# Six-axis arc welding robot arm for hire

**Who needs it and why**
- We rent welding robots to small workshops for weeks or months. Units change site several times a year, get knocked against fixtures and are set up by people new to them.
- Dangling cables are torn off and bent torches stop production.

**Goals**
- 1,200 arms a year. Works cost $9,000 or less, without cabinet and welder.
- Payload 4 kg at the wrist. Reach 1,411 mm from the base axis to the wrist centre.
- Up to 10 kg of equipment on the upper arm.
- Speeds from base to tool: 210, 210, 210, 420, 420 and 600°/s.
- Wrist torque: 10 N·m on axes 4 and 5, 3 N·m on axis 6.
- Base rotation of at least ±150°.
- Repeatability ±0.1 mm.
- Welding with 1.2 mm wire at 350 A, 60% duty.

**Hard use**
- The torch cable must not catch on fixtures, and must be replaceable without opening a gearbox.
- A push of 40 N on the nozzle must stop the robot. The torch must then return to its place unaided.
- Spatter and grinding dust are normal.
- One workshop hoist lifts the arm. Total mass with mounting parts, feeder and torch: 225 kg or less.
- Axis positions survive two years unplugged.

**Must fit**
- Our stands: four M16 threads on a 300 mm square. Our trolleys: four M16 threads on a 140 × 356 mm rectangle.
- Our cabinet: 200 V, six servo amplifiers, 2,650 W of motors in total. Its cables end in a size 16 B power connector, a 52-pole round signal plug, a 400 A welding plug and an 8 mm gas hose.
- Our stock wire feeder: 4 kg, two M10 threads 140 mm apart. Its case may be live.

## Design

**What the loads ask**

Three cases size the arm: held level at full reach, accelerating at top speed, and running into something. The reach comes from a 160 mm shoulder offset, a 580 mm lower arm, and an elbow-to-wrist line of √(640² + 200²) = 670.5 mm. That makes 1,410.5 mm.

**Keeping the torch cable off the fixtures**

A cable outside the forearm would lie about 66 mm from axis 4, and winds up 66 × 2.7 rad = 180 mm over 155° of roll. That slack is a loop waiting to be hooked. I run the cable down the middle instead. The 18 mm coaxial cable passes through a 31 mm liner in axis 4, lies in a 30 mm guard beside the forearm, and enters a hollow wrist with a 31 mm sleeve. Its 22 mm end fitting passes both bores, so a new cable goes in without opening a gearbox.

The price is a large-bore strain wave unit on axis 4, which takes 0.4 N·m just to turn. A 100 W motor would leave (0.32 × 1.44 − 0.4) × 50 × 0.75 = 2 N·m. The 200 W motor gives nearly 20, of which I count on 18.

**Where the wrist motors go**

Motors behind the elbow would need two concentric drive tubes through axis 4. Between the 43.8 mm liner and the 49 mm reducer bore there is 2.6 mm a side, too little for tubes and bearings. A motor in the wrist would block the cable. So both sit crosswise in a box on the forearm and drive by belts. Besides the torch cable, only their four thin leads cross axis 4, along two flats on the liner.

**A shoulder with one cheek**

A forked shoulder needs a second cheek and bearing beyond the arm, just where the harness loops past the joint. I use one cheek and one lower arm beside it, and let the cycloidal reducers' own main bearings carry the links. J3 repeats the layout.

- **J1:** 2.39 N·m × 127 × 0.8 = 240 N·m, 700 peak. On a level floor it only accelerates. Reaching 210°/s in 0.3 s is 12.2 rad/s², so 700 N·m moves 57 kg·m², of which the payload at 1.5 m takes 9.
- **J2:** 4.77 × 125 × 0.8 = 477 N·m, but the reducer is rated at 412, 1,029 peak. I estimate 381 N·m with the arm level and 4 kg at the wrist.
- **J3:** 1.59 × 125 × 0.8 = 159 N·m. Payload at 0.77 m takes 30, which leaves 129 for the links' own weight. Ten M8 at 20 kN clamp the elbow with 200 kN × 0.15 × 27.5 mm = 820 N·m, above the 477 peak.
- **J5:** 0.32 × 60 × 0.75 = 14 N·m.
- **J6:** 5 N·m through 36 to 1.

**Turning the base without wringing the harness**

Eight leads rise through J1. If they twisted only in the 155 mm up its liner, 170° would mean 1,100°/m, and robot cable allows 360. So they lie in one loose, greased turn inside the base between two clips, with about a metre free: 170° / 0.98 m = 173°/m for the power loom. This needs a hollow J1 reducer and a base with an open room 294 mm across.

**Play at the wire**

J6 needs belt, bevel and spur stages to get round the cable. Spur play of 0.03 mm at 34 mm radius and bevel play of 0.02 mm at 15 mm, divided by five, add to 1.15 mrad. At the nozzle, 92 mm off the axis, that is ±0.05 mm. An eccentric round the spindle bearing sets the spur pair, and shims set the bevels. The spur wheel stays at 30 HRC and is hobbed on its finished journals, since quenching a thin ring would warp it.

**Taking knocks**

A 390 N spring holds three vees on three balls at 23.5 mm radius. The joint tips at 390 × 11.75 mm = 4.6 N·m across two balls and at 9.2 N·m over one. With the nozzle 0.29 m away that is 16 to 32 N. At least one of two switches in series opens, and the vees bring the torch back. A laminate insulator behind the sensor keeps welding current out of the wrist.

J1 has a cast dog and a sleeved M16 screw. Rubber buffers end J2, J3 and J5.

Upward, only the controller would hold J3 back. So a fourth buffer stands on a ledge behind the lower arm and meets the elbow's steel stop at 172°, just past the range of 170°. With payload and equipment I estimate 8 kg·m² about J3, which carries ½ × 8 × 3.67² = 54 J at full speed. That crushes the rubber to about a quarter and peaks near 15 kN. It tips the stop with 15 kN × 24 mm = 360 N·m, where the M12 screw holds 40 kN × 16 mm = 640 N·m. The ledge sees 15 kN × 38 mm / 11,100 mm³ = 51 MPa, about a third of the casting's yield. That leaves out the motor's pull: 477 N·m over 18 mm of crush, 118 mm from the axis, adds as much as 73 J to those 54. Force, screw and ledge have to be worked out again with it, J2's buffers likewise, and larger buffers fitted if they fail.

**Iron below, aluminium above**

Base and turret are ductile iron, where mass steadies the arm. The castings beyond the shoulder are A356, since iron would weigh 2.6 times as much and J2 has no torque to spare.

The cost aim and 1,200 a year settle the process. Most of these castings are hollow, with belt rooms and cored hubs that a die cannot release, and six sets of dies for the aluminium ones would be spread over few parts. Sand casting with cores needs only patterns and boxes. It asks for draft, 3 mm of machining stock and walls of about 6 mm in the forearm. Flat covers and brackets are laser-cut sheet. Most round parts are turned, with grinding kept to close fits such as seal tracks and bearing seats.

Motors, reducers, belts, bearings and seals are bought. Both wrist motors are the same type.

**Stands, trolleys and the feeder**

The base has the 300 mm square and bolts straight to a stand. For a trolley, a 20 mm steel plate under it carries four M16 threads for the base and 18 mm holes on 140 × 356 mm for the trolleys.

The feeder goes behind the elbow, which keeps the torch cable short. Its insulating foot keeps the case's screws clear of the bracket.

**Building and servicing**

Work runs upwards: J1 reducer into turret, turret onto base, then J2, lower arm, J3, elbow, J4 and forearm. The wrist is built and its spur gears set on a bench, then bolted to J5, where the bevels mesh. The finished harness is passed down J1 plug by plug, before the base goes on its plate. Each cycloidal reducer has a grease nipple at one end and a drain at the other. Pins and engraved ticks mark the axis zeros. For lifting, two M12 eyes and a sling round the shoulder hold the folded arm.

**Check against the brief**

- **Reach 1,411 mm:** met, 1,410.5 mm.
- **Payload 4 kg:** not shown yet. The 381 N·m at J2 is an estimate only 8% below the reducer's 412, so the links' masses have to be worked out before release and the torque then measured.
- **10 kg on the upper arm:** to be tested. Beyond the 4 kg feeder, 6 kg on the elbow's pads, 0.85 m out, add 50 N·m and pass 412. The peak rating holds it, at a cost in reducer life: this class is rated for 6,000 h at 15 rpm, and an arm that never left full stretch would get 6,000 × (412 / 431)^(10/3) = 5,200 h. The motor's 477 is only 11% above the estimated 381 + 50 = 431 N·m, so its heating in that pose has to be measured.
- **Speeds:** motor speeds suffice on all axes, at up to 4,440 of 5,000 rpm on J1 to J3 and 5,040 of 6,000 on J4 to J6. J2 needs 4,375 rpm, where a 1,000 W motor gives about 220 N·m at the joint, so fast moves at full stretch draw on short-time torque. To be tested.
- **Wrist torque:** met, 18, 14 and 5 N·m against 10, 10 and 3.
- **Base rotation:** met, ±170° against ±150°.
- **Repeatability:** to be tested.
- **350 A at 60%:** to be tested for heating. The 50 mm² cable carries 7 A/mm².
- **Cable route:** to be tested. The torch cable runs inside axes 4 and 6 but bows free beside the forearm, and conduit, welding lead and gas hose still loop outside the shoulder and elbow. How far they stand out over the full travel has to be worked out, and guards added where they can hook.
- **Cable replacement:** met, with a 22 mm fitting through 31 mm bores.
- **Nozzle push:** to be tested for sideways pushes, as is the torch's return to its place. They trip it at 16 to 32 N by calculation, before the torch's own weight and the boot's stiffness. Missed for a push aimed from the nozzle straight back at the sensor, which has to overcome the 390 N spring. The torch holder needs a slide that gives lengthwise well below 40 N, with a return spring and a third switch in series, and it must run on balls, since a push on the nozzle, 92 mm off the axis, would bind a plain one. Its preload against the torch's weight and the cable's thrust, and its play at the wire, have to be worked out.
- **Spatter and dust:** lids, lip seals and a rubber boot; to be tested.
- **Mass and hoist:** met by estimate, 201 of 225 kg.
- **Positions kept:** met by calculation, 7.8 Ah / 0.3 mA = 26,000 h, three years. The battery is changed with the cabinet on, so that the encoders keep their supply, and with the emergency stop pressed, which cuts the motors' power and closes the brakes.
- **Stands, trolleys, cabinet, feeder:** met. The feeder's M10 bolts stand 140 mm apart under 7 mm of laminate, the panel has the 16 B, 52-pole, 400 A and 8 mm gas connections, and the motors total 2,650 W.
- **Cost:** not costed. Sand castings, sheet parts and bought drives serve it, but the parts list has to be priced against the $9,000.

Three more points stay open. Friction may gather the J1 twist to an estimated 250°/m near the turret, so the harness needs a life test. J4 and J6 have no mechanical stop and rely on the controller. The buyer has to confirm that the cabinet limits them safely; otherwise both need stops. The sum for J3's upward stop leaves out the motor's pull, so both ends of J3 have to be tested by a run-in at full speed with the motor still driving.

The model below still lacks the torch slide, which holds up its release.

design.py (build123d, millimetres) builds the pieces and their assembly, and ends with product, the parts list, where each made piece names the folder of its shop programs. Its other words: bodies: what moves as one, the first standing still; joins: how the copies of a body hold; joints: a tree, each at 0 in the pose drawn; couples: gears, screws, belts and cables; cables: drawn only; order: each copy with the way it comes from, and how far; show: about six seconds of the product at work; stands: false if it is held, hung or bolted down; mounted: what a wall, door or bench holds; along: threaded on before the wire is fixed; in_place: wound, tied or threaded where it sits; yearly: how many are made in a year; spec: the ratings, loads, sizes and flows of such a product; drives: what moves each axis; tools: tool points with their payload; unit: two parts of one bought reducer or screw; tolerances: datums, sizes and fits that matter, by piece. Part 1 of 5:

FILE: design.py
"""Six-axis arc welding robot with a through-arm torch cable: 4 kg payload, 1411 reach.

Each link has its own frame: x forward, y to the robot's left, z up. Castings are built in the frame of
their link, round pieces and bought units about their own z axis. A place on a face is (y, z) across X,
(x, z) across Y and (x, y) across Z.
"""

import math
from collections import namedtuple
from functools import cache

from build123d import *


# ---------------------------------------------------------------- how sizes are written

Cut = namedtuple("Cut", "kind way level spots size depth above cored", defaults=(0, 0, 0))
Screws = namedtuple("Screws", "body way level spots m length standard", defaults=("ISO4762",))
Turned = namedtuple("Turned", "outside inside", defaults=((),))  # rows of (diameter, from, to[, diameter at "to"])
Gear = namedtuple("Gear", "module teeth start end backlash")
Ring = namedtuple("Ring", "bore outside width")
Servo = namedtuple("Servo", "frame flange body cap length pilot pilot_h pcd screw shaft reach key plug sockets flutes", defaults=(0,))
Cycloid = namedtuple("Cycloid", "carrier body flange length case_z flange_z bore case_screw case_holes carrier_screw carrier_holes pins", defaults=((),))
Belting = namedtuple("Belting", "pitch width back land tooth groove face rim")
Pulley = namedtuple("Pulley", "belting teeth bore key screw hub", defaults=(0,))
Plug = namedtuple("Plug", "d height neck pin socket")
Clip = namedtuple("Clip", "bundle band thickness offset")  # offset: of the screw from the bundle
CENTRE = [(0, 0)]


def sense(way):
    return 1 if way[0] == "+" else -1


def polar(radius, angle, centre=(0, 0)):
    return centre[0] + radius * math.cos(math.radians(angle)), centre[1] + radius * math.sin(math.radians(angle))


def ring(pcd, count, start=0, centre=(0, 0), step=None):
    return [polar(pcd / 2, start + k * (step or 360 / count), centre) for k in range(count)]


def grid(du, dv, centre=(0, 0)):
    return [(centre[0] + a * du / 2, centre[1] + b * dv / 2) for a, b in ((1, 1), (-1, 1), (-1, -1), (1, -1))]


def disc(d, centre=(0, 0)):
    """An outline is a band drawn anticlockwise round circles (u, v, radius); a negative radius is a hollow."""
    return [(*centre, d / 2)]


def rect(u0, v0, u1, v1, r):
    return [(u0 + r, v0 + r, r), (u1 - r, v0 + r, r), (u1 - r, v1 - r, r), (u0 + r, v1 - r, r)]


def square(side, r, centre=(0, 0)):
    return [(u, v, r) for u, v in grid(side - 2 * r, side - 2 * r, centre)]


def grown(circles, by):
    return [(u, v, r + by) for u, v, r in circles]


def corners(*points):
    """The outline of a polygon (u, v, corner radius), given anticlockwise."""
    circles = []
    for before, (u, v, r), after in zip(points[-1:] + points[:-1], points, points[1:] + points[:1]):
        a, b = math.atan2(v - before[1], u - before[0]), math.atan2(after[1] - v, after[0] - u)
        turn = (b - a + math.pi) % math.tau - math.pi
        r = math.copysign(r, turn)
        circles.append((*polar(r / math.cos(turn / 2), math.degrees(a + turn / 2) + 90, (u, v)), r))
    return circles


def pitch_radius(pulley):
    return pulley.teeth * pulley.belting.pitch / math.tau


def belt_centres(first, second, teeth):
    r1, r2 = pitch_radius(first), pitch_radius(second)
    straight = teeth * first.belting.pitch - math.pi * (r1 + r2)
    return (straight + math.sqrt(straight**2 - 8 * (r1 - r2) ** 2)) / 4


# ---------------------------------------------------------------- axes and pose

SHOULDER = (160, 430)  # J2 from J1 and the mounting face
ARM_LENGTH = 580
ROLL_AXIS = (0, 200)  # J4 from J3
WRIST_CENTRE = (640, 0)
POSE = {"J1": -90, "J2": 19, "J3": 25, "J4": -3, "J5": 42, "J6": 45}  # from arm upright, forearm level and wrist straight
TRAVEL = {"J1": (-170, 170), "J2": (-90, 155), "J3": (-170, 85), "J4": (-155, 155), "J5": (-135, 135), "J6": (-205, 205)}

# ---------------------------------------------------------------- shop sizes

STOCK = 3  # machining stock on castings
DRAFT = 1.5
LEAD_IN = 0.5
SLIP = 0.06  # off a spigot
TIGHT = 0.05  # on a pressed piece
SNUG = 0.012  # off the seat of a small bearing
SEAT_N7 = 0.02  # off the seat of a large one
NIP = 0.2  # a cap stands off its face by this much, so that its screws clamp the bearing's ring
STRETCH = 0.95  # a rubber sleeve's bore against its seat
REAMED = 0.1  # a side
FINE = 1  # pitch of the torch's threads, the drain plugs and the J4 lock nut
DOWEL, TOOL_PIN, J3_DOWEL = (4, 10), (4, 8), (8, 20)
DOWEL_PLAY, DOWEL_POSITION = 0.02, 0.02  # in the piece that slips over a pair of dowels; the zone that holds each hole of the pair
PIN_GRIP, PIN_ROOM = 5, 4  # depth of a tool dowel's hole in the metal and in the insulator
ZERO_PIN, TICK = 4, 0.6  # J1 to J3 are at zero when a pin drops through both links, J4 to J6 when two ticks of this depth line up
RUN_OUT = 2.5  # pitches drilled beyond a thread
PITCH = {3: 0.5, 4: 0.7, 5: 0.8, 6: 1, 8: 1.25, 10: 1.5, 12: 1.75, 16: 2}
TAP_DRILL = {3: 2.5, 4: 3.3, 5: 4.2, 6: 5, 8: 6.8, 10: 8.5, 12: 10.2, 16: 14}
CLEAR = {3: 3.4, 4: 4.5, 5: 5.5, 6: 6.6, 8: 9, 10: 11, 16: 18}
SUNK = {3: 6.5, 4: 8, 5: 10, 6: 11, 8: 15, 10: 18}

# ---------------------------------------------------------------- bought units

CAP_HEAD = {3: (5.5, 2.5), 4: (7, 3), 5: (8.5, 4), 6: (10, 5), 8: (13, 6), 10: (16, 8), 12: (18, 10), 16: (24, 14)}  # ISO 4762: head, key
BUTTON_HEAD = {4: (7.6, 2.2, 2.5), 5: (9.5, 2.75, 3)}  # ISO 7380: head, height, key
UNIT_PLAY = 0.05  # between the parts of a unit that turn in each other
O_CORD, O_GROOVE = 2, (2.8, 1.5)
O_SEAT = O_GROOVE[1] - O_CORD / 2
KEY_SEAT, KEY_ROOM = {2: 1.2, 3: 1.8, 4: 2.5, 5: 3, 6: 3.5}, {2: 1, 3: 1.4, 4: 1.8, 5: 2.3, 6: 2.8}  # DIN 6885: depth of the keyway in shaft and hub
# Every pulley and bevel gear is keyed, with a tight P9 fit in shaft and hub; its set screw bears on the key and only holds it endwise
SHAFT_KEY, GENERATOR_KEY, KEY_L = 2, 3, 8
SHAFT_THREAD, CARRIER_THREAD = 19, 18
LARGE_PLUG, SMALL_PLUG, WRIST_PLUG = Plug(28, 34, 38, 16, 8), Plug(14, 15, 18, 8, 8), Plug(10, 8.5, 13, 6, 2)
PLUG_DEPTH = 7
FLUTE_W, FLUTE_DEPTH, FLUTE_PITCH = 10, 2, 22
CAP_GROOVES, CAP_GROOVE_D, END_SCREW = 16, 4, 3  # of a ribbed encoder cap; thread of the screws in a motor's end
J1_MOTOR = Servo(100, 12, 166, 74, 200, 95, 3, 115, 8, 19, 40, 6, LARGE_PLUG, ((-18, 140), (18, 140)))
J2_MOTOR = Servo(130, 14, 184, 72, 227, 110, 5, 145, 8, 22, 50, 6, LARGE_PLUG, ((22, 160), (-22, 120)), 4)
J3_MOTOR = Servo(80, 9, 145, 70, 167, 70, 3, 90, 5, 16, 40, 5, SMALL_PLUG, ((-10, 70), (10, 118)))
J4_MOTOR = Servo(60, 6, 112, 52, 137, 50, 3, 70, 4, 11, 30, 4, SMALL_PLUG, ((-9, 60), (9, 100)))
WRIST_MOTOR = Servo(40, 6, 84, 36, 100, 30, 2.5, 46, 4, 8, 26, 3, WRIST_PLUG, ((0, 62), (0, 76)))
GEARED_MOTORS = (J1_MOTOR, J2_MOTOR, J3_MOTOR)  # their shafts are tapped for the gear's screw
J1_REDUCER = Cycloid(150, 182, 222, 68, (8, 55), (20, 45), ((58, 0, 44), (66, 44, 68)), 10, ring(204, 8, 22.5), 10, ring(118, 9))  # size 50C
J2_REDUCER = Cycloid(112, 130, 159, 65, (8, 58), (20, 38), ((37, 0, 31), (20, 31, 65)), 6, ring(145, 16, 11.25), 10, ring(82, 8, 22.5))  # size 42N
J3_CARRIER_PCD, J3_SCREW_ANGLES, J3_DOWEL_ANGLE = 55, (15, 45, 75, 129, 159), 102  # each way from the front; the drain passes at the rear
J3_REDUCER = Cycloid(92, 108, 133, 62, (8, 56), (20, 38), ((27, 0, 21), (17, 21, 62)), 5, ring(122, 16, 11.25),
                     8, [polar(J3_CARRIER_PCD / 2, side * angle) for side in (1, -1) for angle in J3_SCREW_ANGLES],
                     [polar(J3_CARRIER_PCD / 2, side * J3_DOWEL_ANGLE) for side in (1, -1)])  # size 25N
J2_INPUT, J3_INPUT = Turned(((35, -22, 30), (19, 30, 56))), Turned(((25, -22, 20), (16, 20, 54)))  # input gears
J2_SEAL, J3_SEAL = Ring(35, 52, 7), Ring(25, 40, 5)
GT2 = Belting(2, 6, 0.376, 0.254, ((0.216, 0.706), (0.68, 0)), (1.4, 1.1, 0.75), 7, 1)
HTD3 = Belting(3, 9, 0.799, 0.381, ((0.354, 1.148), (0.877, 0.553), (1.1, 0)), (2.2, 1.8, 1.28), 10.3, 1.2)
PULLEY_FLANGE, PULLEY_HUB_D = 1.8, 18
CONNECTOR_D, CONNECTOR_HOLE, CONNECTOR_FLANGE, CONNECTOR_PITCH = 32, 33, (46, 3), 35
SOCKET_SHELL, PANEL_SOCKET_L, GLAND_SHELL, GLAND_L = Ring(29, 34, 18), 20, Ring(28, 34, 10), 6
GLAND_BEND_R, GLAND_BEND_BORE, GLAND_BEND_FLANGE, GLAND_BEND_PITCH = 40, 26, (54, 4), 43  # leads the conduit out along the J2 axis
LOOM_PLUG = Turned(((24, -PLUG_DEPTH, 0), (28, 0, 34)))  # slim enough to pass down the J1 liner beside a loom
# Rectangular heavy-duty connector of size 16 B, EN 175301-801: a bulkhead housing, and a hinged frame that takes four crimp modules
POWER_FLANGE, POWER_SHELL, POWER_HEIGHTS = rect(-56.5, -21.7, 56.5, 21.7, 4), rect(-46.7, -21.7, 46.7, 21.7, 4), (4, 29)
POWER_OPENING, POWER_HOLES, POWER_FRAME_HOLES = rect(-42, -17.5, 42, 17.5, 2), grid(103, 32), grid(77.5, 27)
POWER_FRAME, POWER_FRAME_Z, POWER_LUG = rect(-41.5, -17.1, 41.5, 17.1, 2), (18, 20), 9
POWER_MODULE, POWER_MODULE_Z, POWER_STUD = (14.6, 34.2), (-12, 28), (5, 4, grid(44, 0, (0, 14))[:2])  # the studs take the levers of the cabinet cable's hood
POWER_CONTACTS = (  # each module's cavities: twelve of 10 A, or three of 40 A and four of 10 A
    *[((3, [(u, v) for u in (-4, 0, 4) for v in (-9, -3, 3, 9)]),)] * 2,
    *[((6, [(0, v) for v in (-10, 0, 10)]), (3, grid(8, 10)))] * 2,
)
J1_CLIP, CONDUIT_CLIP, LEAD_CLIP = Clip(34, 15, 1, 25), Clip(GLAND_SHELL.bore, 15, 1, 21), Clip(17, 12, 1, 16)
ARM_BUFFER, SMALL_BUFFER = (28, 24, 8, 12), (20, 15, 6, 10)  # diameter, height, stud, its length
EYE_BOLT = (12, 20, 30, 10, 42, 12)  # DIN 580: thread, its length, collar, its height, ring, its thickness
NIPPLE = Turned(((6, -5.5, 3), (5, 3, 6), (6.5, 6, 8), (6.5, 8, 10.5, 3.2)))  # DIN 71412 A
NIPPLE_HEX = (7, 3)
# Each cycloidal reducer has its nipple at one end and its drain behind the carrier at the other, so fresh grease has to pass through it
DRAIN_PLUG, DRAIN_THREAD = (10, 8, 5), 11  # DIN 906 M10 x 1: thread, length, key; its taper is left off
GAS_COUPLING, GAS_HEX = Turned(((8, -20, -5), (12, -5, 0), (14, 0, 18), (11, 18, 30)), ((5, -20, 30),)), (19, 8)

# ---------------------------------------------------------------- riser plate and base

RISER, RISER_T = square(410, 15), 20
RISER_HOLES, RISER_HOLE_D = grid(140, 356), 18
BASE_BOLTS = grid(300, 300)
BASE_WASHER = Ring(17, 30, 3)
FOOT_R, FOOT_ROOT_R, FOOT_H, FOOT_SEAT_D, FOOT_SEAT_Z = 30, 85, 32, 36, 30
DRUM_D, DRUM_H, DRUM_BORE = 322, 170, 294
DECK = (118, 132)
DECK_BOSS_D, DECK_BOSS = 168, (112, 139)
DECK_RIB_T, DECK_RIB_Z = 12, 80
J1_CARRIER_Z, J1_BOLT_Z = 135, 115
J1_SUMP_D, J1_SUMP_Z, J1_DRAIN_AT, J1_DRAIN_Z, J1_DRAIN_Y = 88, 133, (-10, 37), 125, 158.5
DRAIN_RIB, DRAIN_RIB_Z = [(J1_DRAIN_AT[0], y, 10) for y in (DECK_BOSS_D / 2 - 10, DRUM_BORE / 2)], (115, 135)
BOX_REAR, BOX_H = -318, 142
BOX = rect(-323, -95, -100, 95, 14)
BOX_ROOM, BOX_FLOOR, BOX_ROOM_H = rect(-304, -83, -90, 83, 14), 8, 100
BOX_LOFT, BOX_LOFT_H = rect(-198, -82, -158, 82, 14), 130
BOX_WINDOW = rect(-70, 11, 70, 98, 5)
LID_Z, LID_T, LID = 148, 2, rect(-312, -84, -196, 84, 10)
LID_SCREWS = grid(102, 154, (-254, 0))
CELL_POCKET, CELL_FLOOR = rect(-299, -72, -209, 72, 12), 110
CELL_LEAD_HOLE, CELL_LEAD_D = (-224, 57), 14
BOARD_AT, BOARD, BOARD_T, BOARD_HOLES, BOARD_HOLE_D = (-254, 17), (62, 56), 1.6, grid(52, 46), 3.2
BOARD_INLET, BOARD_OUTLET, BOARD_PIN_PITCH = (-9, -12), (22, 0), 2.5  # JST XH
STANDOFF = (5.5, 8, 6)  # across flats, height, stud
BATTERY_AT, BATTERY, BATTERY_NEST = (-254, -41), (45, 54, 15), 3  # three IEC R6 cells, 14.5 x 50.5 at most, with tabs, diodes and sleeve
NEST = rect(-BATTERY[0] / 2 - 4.5, -BATTERY[1] / 2 - 1, BATTERY[0] / 2 + 4.5, BATTERY[1] / 2 + 1, 5.5)
BATTERY_PAD, PAD_SQUEEZE = (30, 16, 3), 1  # foam under the strap
STRAP_H = BATTERY[2] - BATTERY_NEST + BATTERY_PAD[2] - PAD_SQUEEZE
STRAP_T, STRAP_W, STRAP_L, STRAP_PITCH = 1, 16, 78, 66
PANEL, PANEL_T = rect(-82, 4, 82, 132, 8), 5
PANEL_SCREWS = [(side * 75, z) for side in (-1, 1) for z in (12, 94, 124)]
PANEL_SOCKETS, PANEL_POWER, PANEL_GAS = [(-46, 33), (3, 33)], (12, 79), (-58, 74)
POWER_SCREWS, POWER_FRAME_SCREWS = ([(PANEL_POWER[0] + u, PANEL_POWER[1] + v) for u, v in spots] for spots in (POWER_HOLES, POWER_FRAME_HOLES))
J1_STOP_AT, J1_STOP_Z, J1_STOP_BOSS = (-176, 0), 146, rect(-206, -18, -150, 40, 10)
J1_ZERO = polar(171, 170)
STOP_SLEEVE = Ring(CAP_HEAD[16][0] * STRETCH, 30, 16)  # pads the head of the M16 stop screw
EARTH_AT, EARTH_LAND = (-42, 0), rect(-95, -8, -34, 8, 7)
EARTH_RING, EARTH_BARREL, EARTH_NECK = Ring(5.3, 9.5, 1), Ring(3.6, 5.6, 6.2), 7.5  # crimp ring terminal M5
LOOM_POST, LOOM_POST_Z, LOOM_POST_D, LOOM_ANGLE = (-112, 30), 65, 20, 35  # where the base holds the harness, and its heading there
# From that clip the harness lies in one loose turn round J1, and rises through the liner to the turret's clip
LOOP_R, LOOP_SIDE, LOOP_STEP, LOOP_SLEEVE_D = 62, 125, 45, 36
LOOP_BENDS = ((0, LOOP_R, 45), (90, LOOP_R, 90), (135, LOOP_R, 90), (135, 2 * LOOP_R, 225))  # down from the liner: side, radius and angle of each
# In each clip the leads are taped to a bundle of 35; their places in the turret's clip
LANES = {"J1 power": (-12.5, -5.5), "J1 encoder": (-14.5, 1), "J2 power": (-11.5, 7.5), "J2 encoder": (12.5, 7.5),
         "power loom": (-3, -10.5), "signal loom": (8.5, -9.5), "welding lead": (1, 9), "gas hose": (12.5, -0.5)}
J1_TUBE_SEAT, J1_TUBE_CORE = 54, 46
J1_TUBE = Turned(((57, -3, 0), (J1_TUBE_SEAT + TIGHT, 0, 18), (52, 18, 129), (52, 129, 132, 50)), ((48, -3, 132),))  # the J1 lip seal runs on it
BOARD_SCREWS = [(BOARD_AT[0] + u, BOARD_AT[1] + v) for u, v in BOARD_HOLES]
STRAP_SCREWS = ring(STRAP_PITCH, 2, 0, BATTERY_AT)
BASE_CUTS = {
    "sole": Cut("face", "-Z", 0, CENTRE, square(700, 10), above=STOCK),
    "bolt holes": Cut("hole", "-Z", 0, BASE_BOLTS, CLEAR[16], FOOT_H + STOCK + 1),
    "carrier screw seats": Cut("spot", "-Z", J1_BOLT_Z, J1_REDUCER.carrier_holes, SUNK[10], above=STOCK),
    "carrier screws": Cut("hole", "+Z", J1_CARRIER_Z, J1_REDUCER.carrier_holes, CLEAR[10], 22),
    "tube collar seat": Cut("bore", "-Z", J1_BOLT_Z, CENTRE, 60, above=STOCK),
    "drum rim": Cut("face", "+Z", DRUM_H, CENTRE, disc(DRUM_D), above=STOCK),
    "carrier seat": Cut("seat", "+Z", DECK_BOSS[1], CENTRE, J1_REDUCER.carrier, DECK_BOSS[1] - J1_CARRIER_Z),
    "grease sump": Cut("bore", "+Z", J1_CARRIER_Z, CENTRE, J1_SUMP_D, J1_CARRIER_Z - J1_SUMP_Z, cored=J1_TUBE_CORE),
    "tube seat": Cut("seat", "+Z", J1_SUMP_Z, CENTRE, J1_TUBE_SEAT, 19, cored=J1_TUBE_CORE),
    "sump outlet": Cut("spot", "+Z", J1_SUMP_Z, [J1_DRAIN_AT], 10, J1_SUMP_Z - J1_DRAIN_Z + 5),
    "drain": Cut("drain", "+Y", J1_DRAIN_Y, [(J1_DRAIN_AT[0], J1_DRAIN_Z)], 9, J1_DRAIN_Y - J1_DRAIN_AT[1] - 1),
    "foot seats": Cut("spot", "+Z", FOOT_SEAT_Z, BASE_BOLTS, FOOT_SEAT_D, above=FOOT_H + STOCK - FOOT_SEAT_Z),
    "lid seat": Cut("pocket", "+Z", LID_Z, CENTRE, grown(LID, 4), above=STOCK),
    "battery floor": Cut("pocket", "+Z", CELL_FLOOR, CENTRE, grown(CELL_POCKET, -1.5), above=STOCK + 5),
    "battery nest": Cut("pocket", "+Z", CELL_FLOOR, [BATTERY_AT], NEST, BATTERY_NEST),
    "stop seat": Cut("spot", "+Z", J1_STOP_Z, [J1_STOP_AT], STOP_SLEEVE.outside + 1, above=STOCK + 2),
    "stop screw": Cut("thread", "+Z", J1_STOP_Z, [J1_STOP_AT], 16, 21),
    "zero pin": Cut("dowel", "+Z", J1_STOP_Z + STOCK, [J1_ZERO], ZERO_PIN, 10),
    "clip seat": Cut("spot", "-Z", LOOM_POST_Z, [LOOM_POST], LOOM_POST_D + 2, above=STOCK),
    "clip screw": Cut("thread", "-Z", LOOM_POST_Z, [LOOM_POST], 5, 11),
    "earth land": Cut("pocket", "-Z", J1_BOLT_Z, CENTRE, EARTH_LAND, above=STOCK),
    "earth screw": Cut("thread", "-Z", J1_BOLT_Z, [EARTH_AT], 5, 11),
    "lid screws": Cut("thread", "+Z", LID_Z, LID_SCREWS, 4, 10),
    "standoffs": Cut("thread", "+Z", CELL_FLOOR, BOARD_SCREWS, 3, 12),
    "strap screws": Cut("thread", "+Z", CELL_FLOOR, STRAP_SCREWS, 4, 9),
    "battery lead": Cut("hole", "+Z", CELL_FLOOR, [CELL_LEAD_HOLE], CELL_LEAD_D, 13),
    "plate seat": Cut("face", "-X", BOX_REAR, CENTRE, square(400, 10), above=5),
    "plate screws": Cut("thread", "-X", BOX_REAR, PANEL_SCREWS, 5, 10),
}

# ---------------------------------------------------------------- turret and J1 drive

SKIRT_D, SKIRT, SKIRT_BORE, SKIRT_SHOULDER = 356, (165, 187), 326, 196
TUB_D, TUB_H, TUB_WALL, TUB_FLOOR, TUB_UNDER = 331, 288, 10, 192, 177
PROW = ((180, 171), (222, 171), (262, 172), (297, 178), (326, 192), (352, 213), (378, 233))  # height and reach of the wall under the cheek
PROW_Y, PROW_R = -39, 23
SWEEP = ((-16, 366), (4, 342), (72, 312), (132, 291), (170, TUB_H))  # the wall's top, from the cheek to the left
CHEEK_D, CHEEK_Y, CHEEK_EDGE = 192, (-64, -14), 8
CHEEK = [(*SHOULDER, CHEEK_D / 2), (60, 200, 12), (143, 200, 12), (200, 294, -45)]
CHEEK_POCKET, CHEEK_POCKET_Y = rect(78, 222, 140, 325, 20), -30
CHEEK_WEB = rect(144, 170, 220, 350, 5)  # the cheek runs solid into the prow, so that no thin sand stands between them
MOTOR_Y, CARRIER_Y = -22, -50  # motor and reducer faces at J2 and J3
J2_RECESS_D, J2_BOLT_Y, J3_BOLT_Y = 178, -39, -37
J2_SEAL_Y, J2_SUMP_D, J2_DRAIN_X, J2_DRAIN_Y = -29, 46, 62.5, -43
SIDE_PAD, SIDE_PAD_Y, SIDE_PAD_SCREWS = rect(-38, 184, 50, 260, 8), 172, [(20, 238), (-10, 208)]
SIDE_SLEEVE = Ring(10.5, 14, 12)
SIDE_POST, SIDE_POST_H = rect(-42, 148, -18, 171, 6), 293
# Lifted folded (J2 -60, J3 85) by two eyes and a third sling round the shoulder: the centre of mass then lies between the three.
EYE_AT, EYE_BOSS_D, EYE_ANGLE = (-62, 132), 40, 25
FAR_EYE_AT, FAR_EYE_Z = (EYE_AT[0], -EYE_AT[1]), 264  # sunk, so that the arm clears it through the rear buffer's stroke
DUCT, DUCT_Z = rect(-20, -204, 92, -112, 16), (214, 291)  # harness box on the right
DUCT_ROOM = rect(-6, -192, 78, -100, 14)
DUCT_SCREWS, DUCT_LID_T, DUCT_GLAND = [(-11, -190), (83, -190), (-12, -128), (84, -128)], 4, (36, -165)
DUCT_GLAND_SCREWS = grid(GLAND_BEND_PITCH, GLAND_BEND_PITCH, DUCT_GLAND)
LEAD_CLIP_AT, LEAD_CLIP_ANGLE = (25, -126), -20  # holds the welding lead on the box's cover
BOLT_RING_D, BOLT_RING_H, DOME_D, DOME_H = 238, 212, 200, 238
GEAR_ROOM_D, GEAR_ROOM_H = 174, 224
J1_WHEEL, J1_PINION_TEETH = Gear(2, 78, 71, 83, 0.1), Gear(2, 20, 0, 16, 0.1)
J1_MOTOR_AT, J1_MOTOR_Z = (-J1_WHEEL.module * (J1_WHEEL.teeth + J1_PINION_TEETH.teeth) / 2, 0), 244
J1_MOTOR_PAD = [(-56, -43, 12), (-56, 43, 12), (-140, 43, 12), (-146, 0, 14), (-140, -43, 12)]
J1_SCREW_BOSS_D, J1_SCREW_BOSS_Z = 20, 221  # in the gear room's roof; they keep the motor's two inner threads blind
# The J1 motor shuts the grease room: its shaft by the motor's own oil seal, its pilot by an O-ring on the floor of the seat
J1_MOTOR_FLOOR, J1_MOTOR_RING_BORE = J1_MOTOR_Z - J1_MOTOR.pilot_h - O_GROOVE[1], J1_MOTOR.pilot - 2 * O_CORD
MOTOR_NOTCH = corners((-66, J1_MOTOR_Z + STOCK, 10), (66, J1_MOTOR_Z + STOCK, 10), (90, 310, 3), (-90, 310, 3))  # in the wall behind it
J1_BEARING, J1_SEAL, J1_BOSS_D, J1_BOSS_H = Ring(60, 78, 10), Ring(52, 68, 8), 86, 256
# The lip seal goes in last and from above: until then a tube through its seat backs the bearing's inner ring, while the centre gear is pressed in
J1_SEAL_Z, J1_ANVIL_D, J1_RELIEF = 237, 65, (70, 1)
# The liner turns with the turret and keeps the harness off both rims of the steel tube
J1_LINER_SEAT, J1_LINER_Z = 72, 249
J1_LINER = Turned(((47, 106, J1_LINER_Z), (J1_LINER_SEAT + 2 * TIGHT, J1_LINER_Z, 259)), ((45.5, 106, 109, 44), (44, 109, 250), (44, 250, 255, 47), (47, 255, 259, 55)))
# A bracket holds the turret's clip on the axis, over the liner, so that no twist reaches a plug or gland
HARNESS_PAD, HARNESS_SEAT_Z = rect(15, 28, 55, 82, 6), 241
HARNESS_BRACKET_T, HARNESS_BRACKET_R, HARNESS_BRACKET_X = 4, 4, J1_CLIP.bundle / 2 + J1_CLIP.thickness
HARNESS_FOOT_X, HARNESS_FOOT_Y, HARNESS_FOOT_PLAY, HARNESS_SCREWS = 48, (45, 75), 0.4, ring(14, 2, 90, (39, 60))
HARNESS_ARM_Y, HARNESS_ARM_Z, HARNESS_CORNER = 16, (261, 276), 4
TURRET_CLIP_AT = (J1_CLIP.offset, sum(HARNESS_ARM_Z) / 2)
HARNESS_SEAT = grown(rect(10, HARNESS_FOOT_Y[0], HARNESS_FOOT_X, HARNESS_FOOT_Y[1], HARNESS_CORNER), HARNESS_FOOT_PLAY)
CENTRE_GEAR = Turned(((66 - 2 * UNIT_PLAY, 44 + UNIT_PLAY, 71), (160, 71, 83), (65, 83, 89), (60, 89, 99)), ((53, 44 + UNIT_PLAY, 99),))
J1_PINION = Turned(((44, 0, 16), (32, 16, 36)), ((J1_MOTOR.shaft, 0, 36),))
J1_SET_SCREW, J1_SET_SCREW_Z = 4, 26  # bears on the key, and holds the pinion down on its washer
J1_PINION_CUTS = {"set screw": Cut("thread", "+X", J1_PINION.outside[1][0] / 2, [(0, J1_SET_SCREW_Z)], J1_SET_SCREW, 6)}
PINION_WASHER = Ring(6.4, 24, 2)
J1_CASE_Z = J1_CARRIER_Z + J1_REDUCER.flange_z[1]
# The J1 stop dog is cast on. Run in at full speed and reach, it takes about 80 kN: 190 MPa in shear, and 510 MPa in the M16 screw of class 12.9.
DOG, DOG_Z = rect(162, -14, 178, 14, 3), 153
J2_STOP_AT, J2_STOP_D, J2_STOP_Z = (-7, -84), 30, 300  # the arm's rear buffer lands here, 2 degrees past the range
J2_PAD_D, J2_PAD_L, J2_OVERRUN = 40, 40, 1.5  # the arm's front buffer lands squarely on this pad of the wall, so many degrees past the range
J2_RELIEF = corners((95, 298, 2), (140, 262, 15), (200, 262, 2), (200, 298, 2))  # the wall's rim dips here, and clears the arm through that buffer's stroke
J2_ZERO, J3_ZERO = (0, 86), (0, -71)  # from their axes
CHEEK_LUG, CHEEK_LUG_Z = rect(146, -34, 174, -16, 6), (512, 532)
MARK_LUG, MARK_LUG_Z = rect(192, -62, 216, -48, 4), (498, 524)
J1_MOTOR_SCREWS, J2_MOTOR_SCREWS = ring(J1_MOTOR.pcd, 4, 45, J1_MOTOR_AT), ring(J2_MOTOR.pcd, 4, 45, SHOULDER)
J2_CARRIER_SCREWS = [(SHOULDER[0] + u, SHOULDER[1] + v) for u, v in J2_REDUCER.carrier_holes]
J1_GREASE = [(0, 68)]
TURRET_CUTS = {
    "case face": Cut("bore", "-Z", J1_CASE_Z, CENTRE, J1_REDUCER.flange + 6, above=STOCK, cored=GEAR_ROOM_D - 2),
    "case seat": Cut("seat", "-Z", J1_CASE_Z, CENTRE, J1_REDUCER.body, 12, cored=GEAR_ROOM_D - 3),
    "bearing seat": Cut("seat", "-Z", GEAR_ROOM_H, CENTRE, J1_BEARING.outside - SEAT_N7, J1_BEARING.width),
    "inner ring relief": Cut("bore", "-Z", GEAR_ROOM_H + J1_BEARING.width, CENTRE, *J1_RELIEF),
    "case screws": Cut("thread", "-Z", J1_CASE_Z, J1_REDUCER.case_holes, 10, 18),
    "J1 zero pin": Cut("dowel", "-Z", SKIRT[0], [J1_ZERO], ZERO_PIN, 29),
    "liner seat": Cut("seat", "+Z", J1_BOSS_H, CENTRE, J1_LINER_SEAT, J1_BOSS_H - J1_LINER_Z),
    "seal seat": Cut("seat", "+Z", J1_LINER_Z, CENTRE, J1_SEAL.outside, J1_LINER_Z - J1_SEAL_Z),
    "anvil passage": Cut("bore", "+Z", J1_SEAL_Z, CENTRE, J1_ANVIL_D, J1_SEAL_Z - GEAR_ROOM_H - J1_BEARING.width),
    "J1 motor face": Cut("pocket", "+Z", J1_MOTOR_Z, [J1_MOTOR_AT], rect(-75, -58, 53, 58, 10.5), above=STOCK + 3),
    "J1 motor pilot": Cut("seat", "+Z", J1_MOTOR_Z, [J1_MOTOR_AT], J1_MOTOR.pilot, J1_MOTOR_Z - J1_MOTOR_FLOOR),
    "pinion room": Cut("bore", "+Z", J1_MOTOR_FLOOR, [J1_MOTOR_AT], 50, 45.5),
    "J1 motor screws": Cut("thread", "+Z", J1_MOTOR_Z, J1_MOTOR_SCREWS, 8, 15),
    "harness bracket seat": Cut("pocket", "+Z", HARNESS_SEAT_Z, CENTRE, HARNESS_SEAT, above=STOCK),
    "harness bracket screws": Cut("thread", "+Z", HARNESS_SEAT_Z, HARNESS_SCREWS, 5, 10),
    "nipple seat": Cut("spot", "+Z", DOME_H - 1, J1_GREASE, 12, above=1),
    "nipple": Cut("thread", "+Z", DOME_H - 1, J1_GREASE, 6, 16),
    "eye seat": Cut("spot", "+Z", TUB_H, [EYE_AT], 44, above=STOCK),
    "eye thread": Cut("thread", "+Z", TUB_H, [EYE_AT], 12, 24),
    "far eye seat": Cut("spot", "+Z", FAR_EYE_Z, [FAR_EYE_AT], 56, above=TUB_H + STOCK - FAR_EYE_Z),
    "far eye thread": Cut("thread", "+Z", FAR_EYE_Z, [FAR_EYE_AT], 12, 24),
    "duct rim": Cut("pocket", "+Z", DUCT_Z[1], CENTRE, grown(DUCT, 4), above=STOCK),
    "duct screws": Cut("thread", "+Z", DUCT_Z[1], DUCT_SCREWS, 5, 10),
    "J2 motor face": Cut("bore", "+Y", MOTOR_Y, [SHOULDER], J2_RECESS_D, above=26),
    "J2 motor pilot": Cut("seat", "+Y", MOTOR_Y, [SHOULDER], J2_MOTOR.pilot, MOTOR_Y - J2_SEAL_Y),
    "J2 seal seat": Cut("seat", "+Y", J2_SEAL_Y, [SHOULDER], J2_SEAL.outside, J2_SEAL.width + 1),
    "J2 grease sump": Cut("bore", "+Y", J2_SEAL_Y - J2_SEAL.width - 1, [SHOULDER], J2_SUMP_D, 14),
    "J2 screw heads": Cut("spot", "+Y", J2_SEAL_Y, J2_CARRIER_SCREWS, SUNK[10], J2_SEAL_Y - J2_BOLT_Y),
    "J2 drain": Cut("drain", "-X", J2_DRAIN_X, [(J2_DRAIN_Y, SHOULDER[1])], 9, SHOULDER[0] - J2_DRAIN_X - J2_SUMP_D / 2 + 2),
    "J2 carrier screws": Cut("hole", "+Y", J2_BOLT_Y, J2_CARRIER_SCREWS, CLEAR[10], 12),
    "J2 motor screws": Cut("thread", "+Y", MOTOR_Y, J2_MOTOR_SCREWS, 8, 19),
    "side pad": Cut("spot", "+Y", SIDE_PAD_Y - 1, SIDE_PAD_SCREWS, SUNK[10], above=1),
    "side pad screws": Cut("thread", "+Y", SIDE_PAD_Y - 1, SIDE_PAD_SCREWS, 10, 16),
    "cheek face": Cut("bore", "-Y", CHEEK_Y[0], [SHOULDER], CHEEK_D + 4, above=STOCK),
    "J2 case room": Cut("bore", "-Y", CHEEK_Y[0], [SHOULDER], J2_REDUCER.body + 4, 8),
    "J2 carrier seat": Cut("seat", "-Y", CARRIER_Y - 6, [SHOULDER], J2_REDUCER.carrier, 6),
    "J2 zero pin": Cut("dowel", "-Y", CHEEK_Y[0], [(SHOULDER[0], SHOULDER[1] + J2_ZERO[1])], ZERO_PIN, MOTOR_Y - CHEEK_Y[0] + 1),
}

# ---------------------------------------------------------------- lower arm

ELBOW_AT = (0, ARM_LENGTH)
ARM = [(0, 0, 88), (454, 230, -400), (351, 440, -300), (*ELBOW_AT, 73), (218, 420, 300)]
ARM_INNER_Y, ARM_PARTING, ARM_HUB_Y, ARM_OUTER_Y, ARM_EDGE = -68, -96, -125, -140, 12
ARM_RAMPS = (55, 115, 480, 535)  # where the outer side rises from the hubs
ARM_LIP_Y, J2_HUB_D, J3_HUB_D = -66, 184, 153
ARM_CORE, ARM_CORE_Y = rect(-70, 105, 41, 485, 24), (-76, -102)
CORE_HOLES, CORE_HOLE_D = [(-17, 247), (-17, 396)], 24
CORE_WINDOWS, CORE_WINDOW_D = [(-15, 225), (-15, 370)], 50
CHANNEL, CHANNEL_Y, CHANNEL_RUN_OUT = rect(-52, 92, 22, 503, 24), -109, rect(-53, 20, 23, 570, 24)
ARM_PADS, ARM_PAD_H = [corners((-44, 123, 9), (24, 141, 9), (7, 202, 9), (-58, 183, 9)), corners((-64, 419, 9), (16, 416, 9), (21, 474, 9), (-52, 478, 9))], (3, 12)
ARM_BUFFERS, ARM_BUFFER_X, REAR_BUFFER_X = [(-84, 171), (-84, 472)], 57, -100
ARM_BOSS_W, ARM_BOSS_Y, BUFFER_LOCK = 32, (-67, -101), 7  # a set screw, this far behind the seat, locks each buffer's stud
BUFFER_SEATS = [(ARM_BUFFER_X, ARM_BUFFERS[0][1], 30), (ARM_BUFFER_X, ARM_BUFFERS[1][1], 12), (REAR_BUFFER_X, ARM_BUFFERS[0][1], -68)]  # seat, height, root of its boss
ARM_BOSSES = [rect(min(seat - STOCK, root), z - ARM_BOSS_W / 2, max(seat + STOCK, root), z + ARM_BOSS_W / 2, 4) for seat, z, root in BUFFER_SEATS]
BUFFER_LOCKS = [(seat - math.copysign(BUFFER_LOCK, seat), z) for seat, z, _ in BUFFER_SEATS]
# At J3's upward end the elbow's stop comes down on a buffer that stands on a ledge behind the arm, 2 degrees past the range
LEDGE_BUFFER, LEDGE_Z, LEDGE_H, LEDGE_ROOT = (-118, -84), 465, 45, -71
ARM_BOSSES += [rect(LEDGE_BUFFER[0] - ARM_BOSS_W / 2, LEDGE_Z - LEDGE_H, LEDGE_ROOT, LEDGE_Z + STOCK, 4)]
BUFFER_LOCKS += [(LEDGE_BUFFER[0], LEDGE_Z - BUFFER_LOCK)]
J2_PAD = Pos(SHOULDER[0], 0, SHOULDER[1]) * Rot(0, TRAVEL["J2"][1] + J2_OVERRUN, 0) * Pos(ARM_BUFFER_X + ARM_BUFFER[1], *ARM_BUFFERS[0])  # where the front buffer lands on the turret
ARM_MARK = rect(-2, 84, 34, 110, 4)
ARM_COVER, ARM_COVER_T = rect(-71, 160, 41, 435, 10), 2
ARM_COVER_SCREWS = [(x, z) for x in (-62, 32) for z in (172, 256, 340, 424)]
ARM_CLIPS = [(8, 176), (8, 420)]
J3_CASE_SCREWS = [(u, ARM_LENGTH + v) for u, v in J3_REDUCER.case_holes]
ARM_GREASE = [(30, -20), (25, ARM_LENGTH + 20)]
CASE_Y, CASE_SCREW_Y = CARRIER_Y - J2_REDUCER.flange_z[1], -110
ARM_CUTS = {
    "cover seat": Cut("face", "-Y", ARM_OUTER_Y, CENTRE, rect(-100, 0, 100, ARM_LENGTH, 10), above=STOCK),
    "cover screws": Cut("thread", "-Y", ARM_OUTER_Y, ARM_COVER_SCREWS, 5, 12),
    "J2 screw heads": Cut("spot", "-Y", CASE_SCREW_Y, J2_REDUCER.case_holes, SUNK[6], above=22),
    "J3 screw heads": Cut("spot", "-Y", CASE_SCREW_Y, J3_CASE_SCREWS, SUNK[5], above=22),
    "nipple seats": Cut("spot", "-Y", ARM_HUB_Y + 1, ARM_GREASE, 12, above=1),
    "nipples": Cut("thread", "-Y", ARM_HUB_Y + 1, ARM_GREASE, 6, 13),
    "clip screws": Cut("thread", "-Y", CHANNEL_Y, ARM_CLIPS, 5, 10),
    "J2 hub lip": Cut("face", "+Y", ARM_LIP_Y, CENTRE, rect(-100, -100, 100, 114, 10), above=STOCK),
    "J3 hub lip": Cut("face", "+Y", ARM_LIP_Y, [ELBOW_AT], square(170, 10), above=STOCK),
    "zero pins": Cut("dowel", "+Y", ARM_LIP_Y, [J2_ZERO, (0, ARM_LENGTH + J3_ZERO[1])], ZERO_PIN, 10),
    "J2 flange room": Cut("bore", "+Y", ARM_LIP_Y, CENTRE, J2_REDUCER.flange + 2, ARM_LIP_Y - CASE_Y, cored=120),
    "J2 case seat": Cut("seat", "+Y", CASE_Y, CENTRE, J2_REDUCER.body, 29),
    "J3 flange room": Cut("bore", "+Y", ARM_LIP_Y, [ELBOW_AT], J3_REDUCER.flange + 2, ARM_LIP_Y - CASE_Y, cored=98),
    "J3 case seat": Cut("seat", "+Y", CASE_Y, [ELBOW_AT], J3_REDUCER.body, 27),
    "J2 case screws": Cut("hole", "+Y", CASE_Y, J2_REDUCER.case_holes, CLEAR[6], 23),
    "J3 case screws": Cut("hole", "+Y", CASE_Y, J3_CASE_SCREWS, CLEAR[5], 23),
    "buffer seats": Cut("spot", "+X", ARM_BUFFER_X, ARM_BUFFERS, 48, above=6),
    "buffers": Cut("thread", "+X", ARM_BUFFER_X, ARM_BUFFERS, 8, 14),
    "rear buffer seat": Cut("spot", "-X", REAR_BUFFER_X, ARM_BUFFERS[:1], 48, above=STOCK),
    "rear buffer": Cut("thread", "-X", REAR_BUFFER_X, ARM_BUFFERS[:1], 8, 14),
    "ledge buffer seat": Cut("spot", "+Z", LEDGE_Z, [LEDGE_BUFFER], 48, above=STOCK),
    "ledge buffer": Cut("thread", "+Z", LEDGE_Z, [LEDGE_BUFFER], 8, 14),
    "buffer locks": Cut("thread", "+Y", ARM_BOSS_Y[0], BUFFER_LOCKS, 4, 15),
}

# ---------------------------------------------------------------- elbow and J4 drive

J4_PULLEY, J4_MOTOR_PULLEY, J4_BELT_TEETH = Pulley(HTD3, 72, 56, GENERATOR_KEY, 3), Pulley(HTD3, 50, J4_MOTOR.shaft, J4_MOTOR.key, 4), 141
J4_BELT_ANGLE, J4_BELT_X = -37, 100
J4_MOTOR_AT, J4_MOTOR_X = polar(belt_centres(J4_PULLEY, J4_MOTOR_PULLEY, J4_BELT_TEETH), J4_BELT_ANGLE, ROLL_AXIS), 124
NECK = [(0, 0, 74), (408, -245, -400), (236, 146, 14), (134, 150, 14), (104, 125, -14)]
NECK_Y, NECK_EDGE, ELBOW_HUB_D, ELBOW_PARTING = (-61, -23), 7, 152, -46
NECK_COVE, NECK_COVE_X = corners((-30, 116, 1), (-23.4, 116, 1), (-22.5, 134, 14), (-4, 136, 1), (-4, 142, 1), (-30, 142, 1)), (122, 222)
BARREL = corners((-60, 137, 14), (60, 139, 32), (60, 261, 32), (-60, 263, 14))
BARREL_X = (112, 275)
CREST, CREST_X = corners((-62.5, 134.5, 16), (63, 137, 35), (63, 250, 55), (25, 304, 40), (-62.5, 306, 16)), 252
CREST_ROOM, CREST_ROOM_X = corners((-38, 264, 8), (34, 264, 7), (14, 296, 16), (-38, 296, 8)), 240
CREST_PADS, CREST_PAD, CREST_PAD_Z = [(226, -20), (150, -20)], rect(-14, -30, 14, 30, 6), 308
CREST_THREADS = [(u, v + side * 18) for u, v in CREST_PADS for side in (-1, 1)]  # for the 10 kg upper-arm load
MARK_PAD, MARK_PAD_Y = rect(240, 172, 268, 212, 4), 65
CAP, CAP_X, FRONT_FLANGE_X = rect(-63, -66, 63, 66, 16), 291, 263
CAP_SCREWS, CAP_CHAMFER, SEAM = grid(102, 106), 2, 1.2
BELT_CASE = [(-43, 154, 20), (*J4_MOTOR_AT, 47), (2, 263, 45), (-49, 294, 14)]
BELT_COVER_X, COVER_WALL = 84, 4.5
BELT_COVER_SCREWS, COVER_BOSS_D = [(-51, 150), (-51, 295), (40, 272), (89, 201), (29, 117)], 15
J4_SLOT, J4_NUT_PLATE = 1.5, Ring(54, 80, 4)
J4_MOTOR_SEAT_D, J4_MOTOR_PAD_D, J4_MOTOR_STOCK = 84, 80, 2  # the motor's seat is back-faced through its pilot slot
J4_SEAT_X, J4_OUTPUT_X = 136, 172
J4_SPLINE = Turned(((110, -18, 0), (90, 0, 6)), ((56 + 2 * UNIT_PLAY, -18, -9), (82 + 2 * UNIT_PLAY, -9, 6)))  # size 32

J4_FLEXSPLINE = Turned(((82, -8, 31), (68, 31, 36)), ((80, -8, 28), (49, 28, 36)))
J4_GENERATOR = Turned(((56, -43, -9 + UNIT_PLAY), (80 - 2 * UNIT_PLAY, -9 + UNIT_PLAY, 4), (55, 4, 26.5)), ((49, -43, 26.5),))
J4_INPUT_SEAL, J4_SEAL_COLLAR = Ring(54, 63, 5), Ring(63, 68, 5)  # its lip, 1 under the tube, shuts the greased cup against the bore
J4_SPLINE_SCREWS, J4_OUTPUT_SCREWS, FOREARM_SCREWS = ring(100, 8, 22.5), ring(57, 8), ring(77, 8, 22.5)
J4_BEARING, J4_SEAL, J4_BEARING_X = Ring(80, 100, 10), Ring(90, 110, 12), (222, 262)
# The bearings stand back to back on two spacers that are ground to one length; the nut draws them to their preload of 780 N
J4_NUT, J4_NUT_SCREW_Z = Turned(((93, 39, 48), (86, 48, 50)), ((80, 39, 50),)), 43.5
# The recess in the shaft's rear end, ground H6 with the bearing seat, centres the flexspline by its h6 boss
J4_SHAFT = Turned(((76, -3, 38), (80, 38, 48.5), (78, 48.5, 51), (80, 51, 100), (87, 100, 103), (90, 103, 124)), ((J4_FLEXSPLINE.outside[1][0], -3, 0), (47.4, 0, 10), (65, 10, 124)))
J4_INNER_SPACER, J4_OUTER_SPACER = Turned(((86, 0, 30),), ((80.3, 0, 30),)), Turned(((99.7, 0, 30),), ((94, 0, 30),))
# Guide tube and liner stand still on the belt cover. The torch cable runs in the liner, the wrist's leads along its two flats
J4_TUBE = Turned(((64, 81, BELT_COVER_X), (47, BELT_COVER_X, 183)), ((44, 81, 180), (44, 180, 183, 45)))
J4_LINER = Turned(((64, 78, 81), (43.8, 81, 178), (43.8, 178, 183, 34), (34, 183, 292)), ((34, 78, 81, 31), (31, 81, 289), (31, 289, 292, 32.5)))
J4_LINER_FLAT, J4_LINER_TURN, J4_TUBE_HOLES = 17.1, 45, ring(57, 2, 165, step=120)  # at mid-travel the flats lie either side of the grommet
J4_TUBE_SCREWS = [tuple(Vector(at).rotate(Axis.Z, J4_LINER_TURN))[:2] for at in J4_TUBE_HOLES]
J3_MOTOR_SCREWS, J4_MOTOR_SCREWS = ring(J3_MOTOR.pcd, 4, 45), ring(J4_MOTOR.pcd, 4, J4_BELT_ANGLE + 45, J4_MOTOR_AT)
NECK_GLAND, NECK_GLAND_Y = (157, 104), -55
# Ten M8 at 20 kN hold 820 N m by friction; the ring spreads them to 120 MPa on the casting
J3_RING, J3_RING_HOLE = Ring(39, 69.5, 3), 8.4
J3_DOWEL_HOLE = 8.1  # the carrier's pilot alone centres the elbow; the dowels clock it, and bear 900 N m more if a crash slips the joint
J3_SUMP_D, J3_DRAIN_Y = 32, -45.5
J3_STOP, J3_STOP_Y, J3_OVERRUN = Turned(((32, 0, 38),), ((13, 0, 25), (20, 25, 38))), -60, 2  # meets the arm's upper buffer so many degrees past the range
J3_STOP_AT = tuple(round(v) for v in Vector(ARM_BUFFER_X + ARM_BUFFER[1] + J3_STOP.outside[0][0] / 2, ARM_BUFFERS[1][1] - ARM_LENGTH).rotate(Axis.Z, TRAVEL["J3"][1] + J3_OVERRUN))[:2]
BRACKET_SCREWS = [(-24, 56), (0, 60), (24, 56)]


def on_roll_axis(spots):
    return [(ROLL_AXIS[0] + u, ROLL_AXIS[1] + v, *rest) for u, v, *rest in spots]


ELBOW_CUTS = {
    "hub face": Cut("face", "-Y", CHEEK_Y[0], CENTRE, disc(ELBOW_HUB_D + 4), above=STOCK),
    "J3 case room": Cut("bore", "-Y", CHEEK_Y[0], CENTRE, J3_REDUCER.body + 4, 8),
    "J3 carrier seat": Cut("seat", "-Y", CARRIER_Y - 6, CENTRE, J3_REDUCER.carrier, 6),
    "J3 carrier screws": Cut("hole", "-Y", CARRIER_Y, J3_REDUCER.carrier_holes, CLEAR[8], 14),
    "J3 dowels": Cut("dowel", "-Y", CARRIER_Y, J3_REDUCER.pins, J3_DOWEL_HOLE, 14),
    "zero pin": Cut("dowel", "-Y", CHEEK_Y[0], [J3_ZERO], ZERO_PIN, MOTOR_Y - CHEEK_Y[0] + 1),
    "stop seat": Cut("spot", "-Y", J3_STOP_Y, [J3_STOP_AT], J3_STOP.outside[0][0] + 1, above=1),
    "stop screw": Cut("thread", "-Y", J3_STOP_Y, [J3_STOP_AT], 12, 28),
    "gland seat": Cut("pocket", "-Y", NECK_GLAND_Y, [NECK_GLAND], square(50, 7), above=7),
    "gland hole": Cut("bore", "-Y", NECK_GLAND_Y, [NECK_GLAND], CONNECTOR_HOLE, 34, above=7),
    "gland screws": Cut("thread", "-Y", NECK_GLAND_Y, grid(CONNECTOR_PITCH, CONNECTOR_PITCH, NECK_GLAND), 4, 9),
    "J3 motor face": Cut("bore", "+Y", MOTOR_Y, CENTRE, ELBOW_HUB_D + 2, above=STOCK),
    "J3 motor pilot": Cut("seat", "+Y", MOTOR_Y, CENTRE, J3_MOTOR.pilot, MOTOR_Y - J3_BOLT_Y),
    "J3 seal seat": Cut("seat", "+Y", J3_BOLT_Y, CENTRE, J3_SEAL.outside, J3_SEAL.width),
    "J3 grease sump": Cut("bore", "+Y", J3_BOLT_Y - J3_SEAL.width, CENTRE, J3_SUMP_D, 9),
    "J3 drain": Cut("drain", "-X", -ELBOW_HUB_D / 2, [(J3_DRAIN_Y, 0)], 5, (ELBOW_HUB_D - J3_SUMP_D) / 2 + 1),
    "J3 motor screws": Cut("thread", "+Y", MOTOR_Y, J3_MOTOR_SCREWS, 5, 13),
    "bracket screws": Cut("thread", "+Y", MOTOR_Y, BRACKET_SCREWS, 8, 18),
    "J4 zero mark": Cut("vee", "+Y", MARK_PAD_Y, [(244, ROLL_AXIS[1], 0)], 25, TICK),
    "rear face": Cut("pocket", "-X", BARREL_X[0], CENTRE, grown(BELT_CASE, 2), above=STOCK),
    "reducer room": Cut("bore", "-X", BARREL_X[0], [ROLL_AXIS], 111, J4_SEAT_X - BARREL_X[0], cored=83),
    "reducer seat": Cut("seat", "-X", J4_SEAT_X, [ROLL_AXIS], 90, 20, cored=83),
    "reducer screws": Cut("thread", "-X", J4_SEAT_X, on_roll_axis(J4_SPLINE_SCREWS), 4, 9),
    "J4 motor pilot": Cut("pocket", "-X", BARREL_X[0], [J4_MOTOR_AT], [(*at, J4_MOTOR.pilot / 2 + 0.1) for at in ring(2 * J4_SLOT, 2, J4_BELT_ANGLE)], 13 + J4_MOTOR_STOCK),
    "J4 motor slots": Cut("pocket", "-X", BARREL_X[0], J4_MOTOR_SCREWS, [(*at, 2.6) for at in ring(2 * J4_SLOT, 2, J4_BELT_ANGLE)], 13),
    "J4 motor seat": Cut("back face", "+X", J4_MOTOR_X, [J4_MOTOR_AT], J4_MOTOR_SEAT_D, above=J4_MOTOR_STOCK, cored=J4_MOTOR.pilot),
    "cover screws": Cut("thread", "-X", BARREL_X[0], BELT_COVER_SCREWS, 4, 8),
    "front face": Cut("face", "+X", BARREL_X[1], [ROLL_AXIS], square(150, 10), above=STOCK),
    "bearing seat": Cut("seat", "+X", BARREL_X[1], [ROLL_AXIS], J4_BEARING.outside, BARREL_X[1] - J4_BEARING_X[0], cored=91),
    "lock nut room": Cut("bore", "+X", J4_BEARING_X[0], [ROLL_AXIS], 95, 16, cored=91),
    "cap screws": Cut("thread", "+X", BARREL_X[1], on_roll_axis(CAP_SCREWS), 6, 14),
    "load pads": Cut("face", "+Z", CREST_PAD_Z, CREST_PADS, grown(CREST_PAD, 2), above=STOCK),
    "load threads": Cut("thread", "+Z", CREST_PAD_Z, CREST_THREADS, 6, 7),
}
BARREL_CORE = Turned(((84, 100, 152), (84, 152, 160, 102), (102, 160, 206), (102, 206, 210, 92), (92, 210, 290)))
CAP_SPIGOT = Ring(94, J4_BEARING.outside - SLIP, 3)
J4_SHIM = Ring(CAP_SPIGOT.bore, 99.8, NIP)  # chosen to suit the widths of the two outer rings, so that the cap always clamps them
CAP_T = CAP_X - BARREL_X[1] - NIP
CAP_CUTS = {
    "bore": Cut("bore", "-Z", -CAP_SPIGOT.width, CENTRE, CAP_SPIGOT.bore, 8),
    "screws": Cut("hole", "-Z", 0, CAP_SCREWS, CLEAR[6], CAP_T + 1),
    "seal seat": Cut("seat", "+Z", CAP_T, CENTRE, J4_SEAL.outside, J4_SEAL.width),
    "zero mark": Cut("vee", "+Z", CAP_T, [(J4_SEAL.outside / 2 + 2, 0, 0)], 6, TICK),
}
J4_NUT_CUTS = {
    "spanner notches": Cut("bore", "-Z", J4_NUT.outside[0][1], ring(J4_NUT.outside[0][0], 4, 45), 6, 5),
    "set screw": Cut("thread", "+X", J4_NUT.outside[0][0] / 2, [(0, J4_NUT_SCREW_Z)], 4, 9),
}
J4_TUBE_CUTS = {"screws": Cut("hole", "-Z", J4_TUBE.outside[0][1], J4_TUBE_HOLES, CLEAR[3], 4)}
J4_LINER_CUTS = {
    "screws": J4_TUBE_CUTS["screws"]._replace(level=J4_LINER.outside[0][1]),
    **{f"flat {way}": Cut("pocket", way, J4_LINER_FLAT, CENTRE, rect(-32, 64, 32, 196, 11), above=15) for way in ("+X", "+Y")},
}
J4_SHAFT_CUTS = {
    "forearm screws": Cut("thread", "+Z", 124, FOREARM_SCREWS, 6, 15),
    "flexspline screws": Cut("hole", "-Z", 0, J4_OUTPUT_SCREWS, CLEAR[4], 11),
}

# ---------------------------------------------------------------- wire feeder

BRACKET_T, BRACKET_R, BRACKET_TOP, BRACKET_REACH = 5, 6, 125, 50
BRACKET_X, BRACKET_FOOT, BRACKET_KNEE, BRACKET_CORNER = (-140, 50), (38, 44), 92, 6
FEEDER_BOLTS, FEEDER_SLOT = [(-115, 28), (25, 28)], 16  # two M10, 140 apart
# The feeder's case may be live. The bolts end in blind threads in its insulating foot, under 7 of laminate; the case's own screws are sunk 9 clear of the bracket
FEEDER_FOOT, FEEDER_Z = rect(-135, -46, 45, 48, 8), BRACKET_TOP + 22
FOOT_SCREWS, FOOT_SCREW_Z, FOOT_THREAD = grid(100, 40, (-45, -5)), FEEDER_Z - 8, 12
FEEDER_CASE, FEEDER_Y = rect(-125, FEEDER_Z, 35, 255, 12), (-42, 32)
FEEDER_GEARBOX, FEEDER_MOTOR = ((-45, 190), 84, 74), ((62, 240), 62, (-75, 60))  # centre, diameter, reach
FEEDER_OUTLET, FEEDER_INLET = (40, 50), (18, -155)  # diameter, end
FEEDER_ROLLS, FEEDER_ROLL_D, FEEDER_THREAD, FEEDER_WASHER = grid(52, 42, (-45, ROLL_AXIS[1])), 40, 15, Ring(10.5, 20, 2)

# ---------------------------------------------------------------- forearm, J5 and J6 belts

TIP_D = 104
FOREARM = [(319, -36, 14), (368, -10, 40), (484, -75, -78), (*WRIST_CENTRE, TIP_D / 2), (460, 104, 32), (320, 124, 12)]
FOREARM_RIM_Y, BEAM_Y, MOTOR_BOX_Y, MOTOR_BOX_Z = -88, -54, 42, 50
FOREARM_WALL, FOREARM_EDGE = 6, 5
FOREARM_PLAN = corners((250, -120, 9), (740, -120, 9), (740, BEAM_Y, 9), (477, BEAM_Y, 52), (473, MOTOR_BOX_Y, 9), (250, MOTOR_BOX_Y, 9))  # the motor box narrows into the beam
CABLE_RELIEF = corners((BEAM_Y, -90, 5), (90, -90, 5), (90, MOTOR_BOX_Z, 5), (BEAM_Y, MOTOR_BOX_Z, 14))  # under the motor box
ROOT_X, ROOT_D, ROOT_SEAT_X, ROOT_BORE, SCOOP_D = 293, 114, 308, 60, 94
ROOT_WEB, ROOT_WEB_X = [(0, 0, ROOT_D / 2), (31, 56, 5), (-52, 56, 5)], (307, 400)
SCOOP_TRIM, SCOOP_COVE, SCOOP_EDGE = corners((305, 100, 22), (322, 30, 60), (346, -28, 60), (392, -64, 22), (450, -64, 22), (450, 100, 22)), 20, 4
MOTOR_ROOM, MOTOR_ROOM_Y = rect(317, MOTOR_BOX_Z + 5, 466, 127, 8), (-64, 36)
MOTOR_BOX_HOLE, MOTOR_BOX_HOLE_D = (362, 86), 20
BOX_PLUG = Turned(((MOTOR_BOX_HOLE_D + 1, -FOREARM_WALL, 0), (23, 0, 1.5)))
WIRE_WINDOW, GROMMET_Z = rect(320, -22, 344, 18, 7), (47, 55)
WRIST_LEAD, GROMMET_HOLES = 4.5, [(328, 10 - 8 * k) for k in range(4)]
WRIST_BOWS = ((22, -135), (27, -110), (27, 110), (22, 135))  # radius and sweep of each lead's slack in the J4 shaft
BOW_SHAPE = (0.1, 0.5, 0.9, 1, 0.9, 0.5, 0.12, 0)
WRIST_MOTOR_Y, WRIST_PLATE_T = -72, 4
BULKHEAD, BULKHEAD_SEAT = rect(300, 42, 472, 140, 10), rect(332, 46, 462, 127, 7)
J5_PULLEY, J5_MOTOR_PULLEY, J5_BELT_TEETH = Pulley(GT2, 48, 20, GENERATOR_KEY, 3), Pulley(GT2, 40, WRIST_MOTOR.shaft, WRIST_MOTOR.key, 3), 328
J6_PULLEY, J6_MOTOR_PULLEY, J6_BELT_TEETH = Pulley(GT2, 90, 6, SHAFT_KEY, 3), Pulley(GT2, 25, WRIST_MOTOR.shaft, WRIST_MOTOR.key, 3, 7), 284
J5_BELT_Y, J6_BELT_Y, J5_BELT_ANGLE, J6_BELT_ANGLE = -82.5, -93.5, 163, 156.5
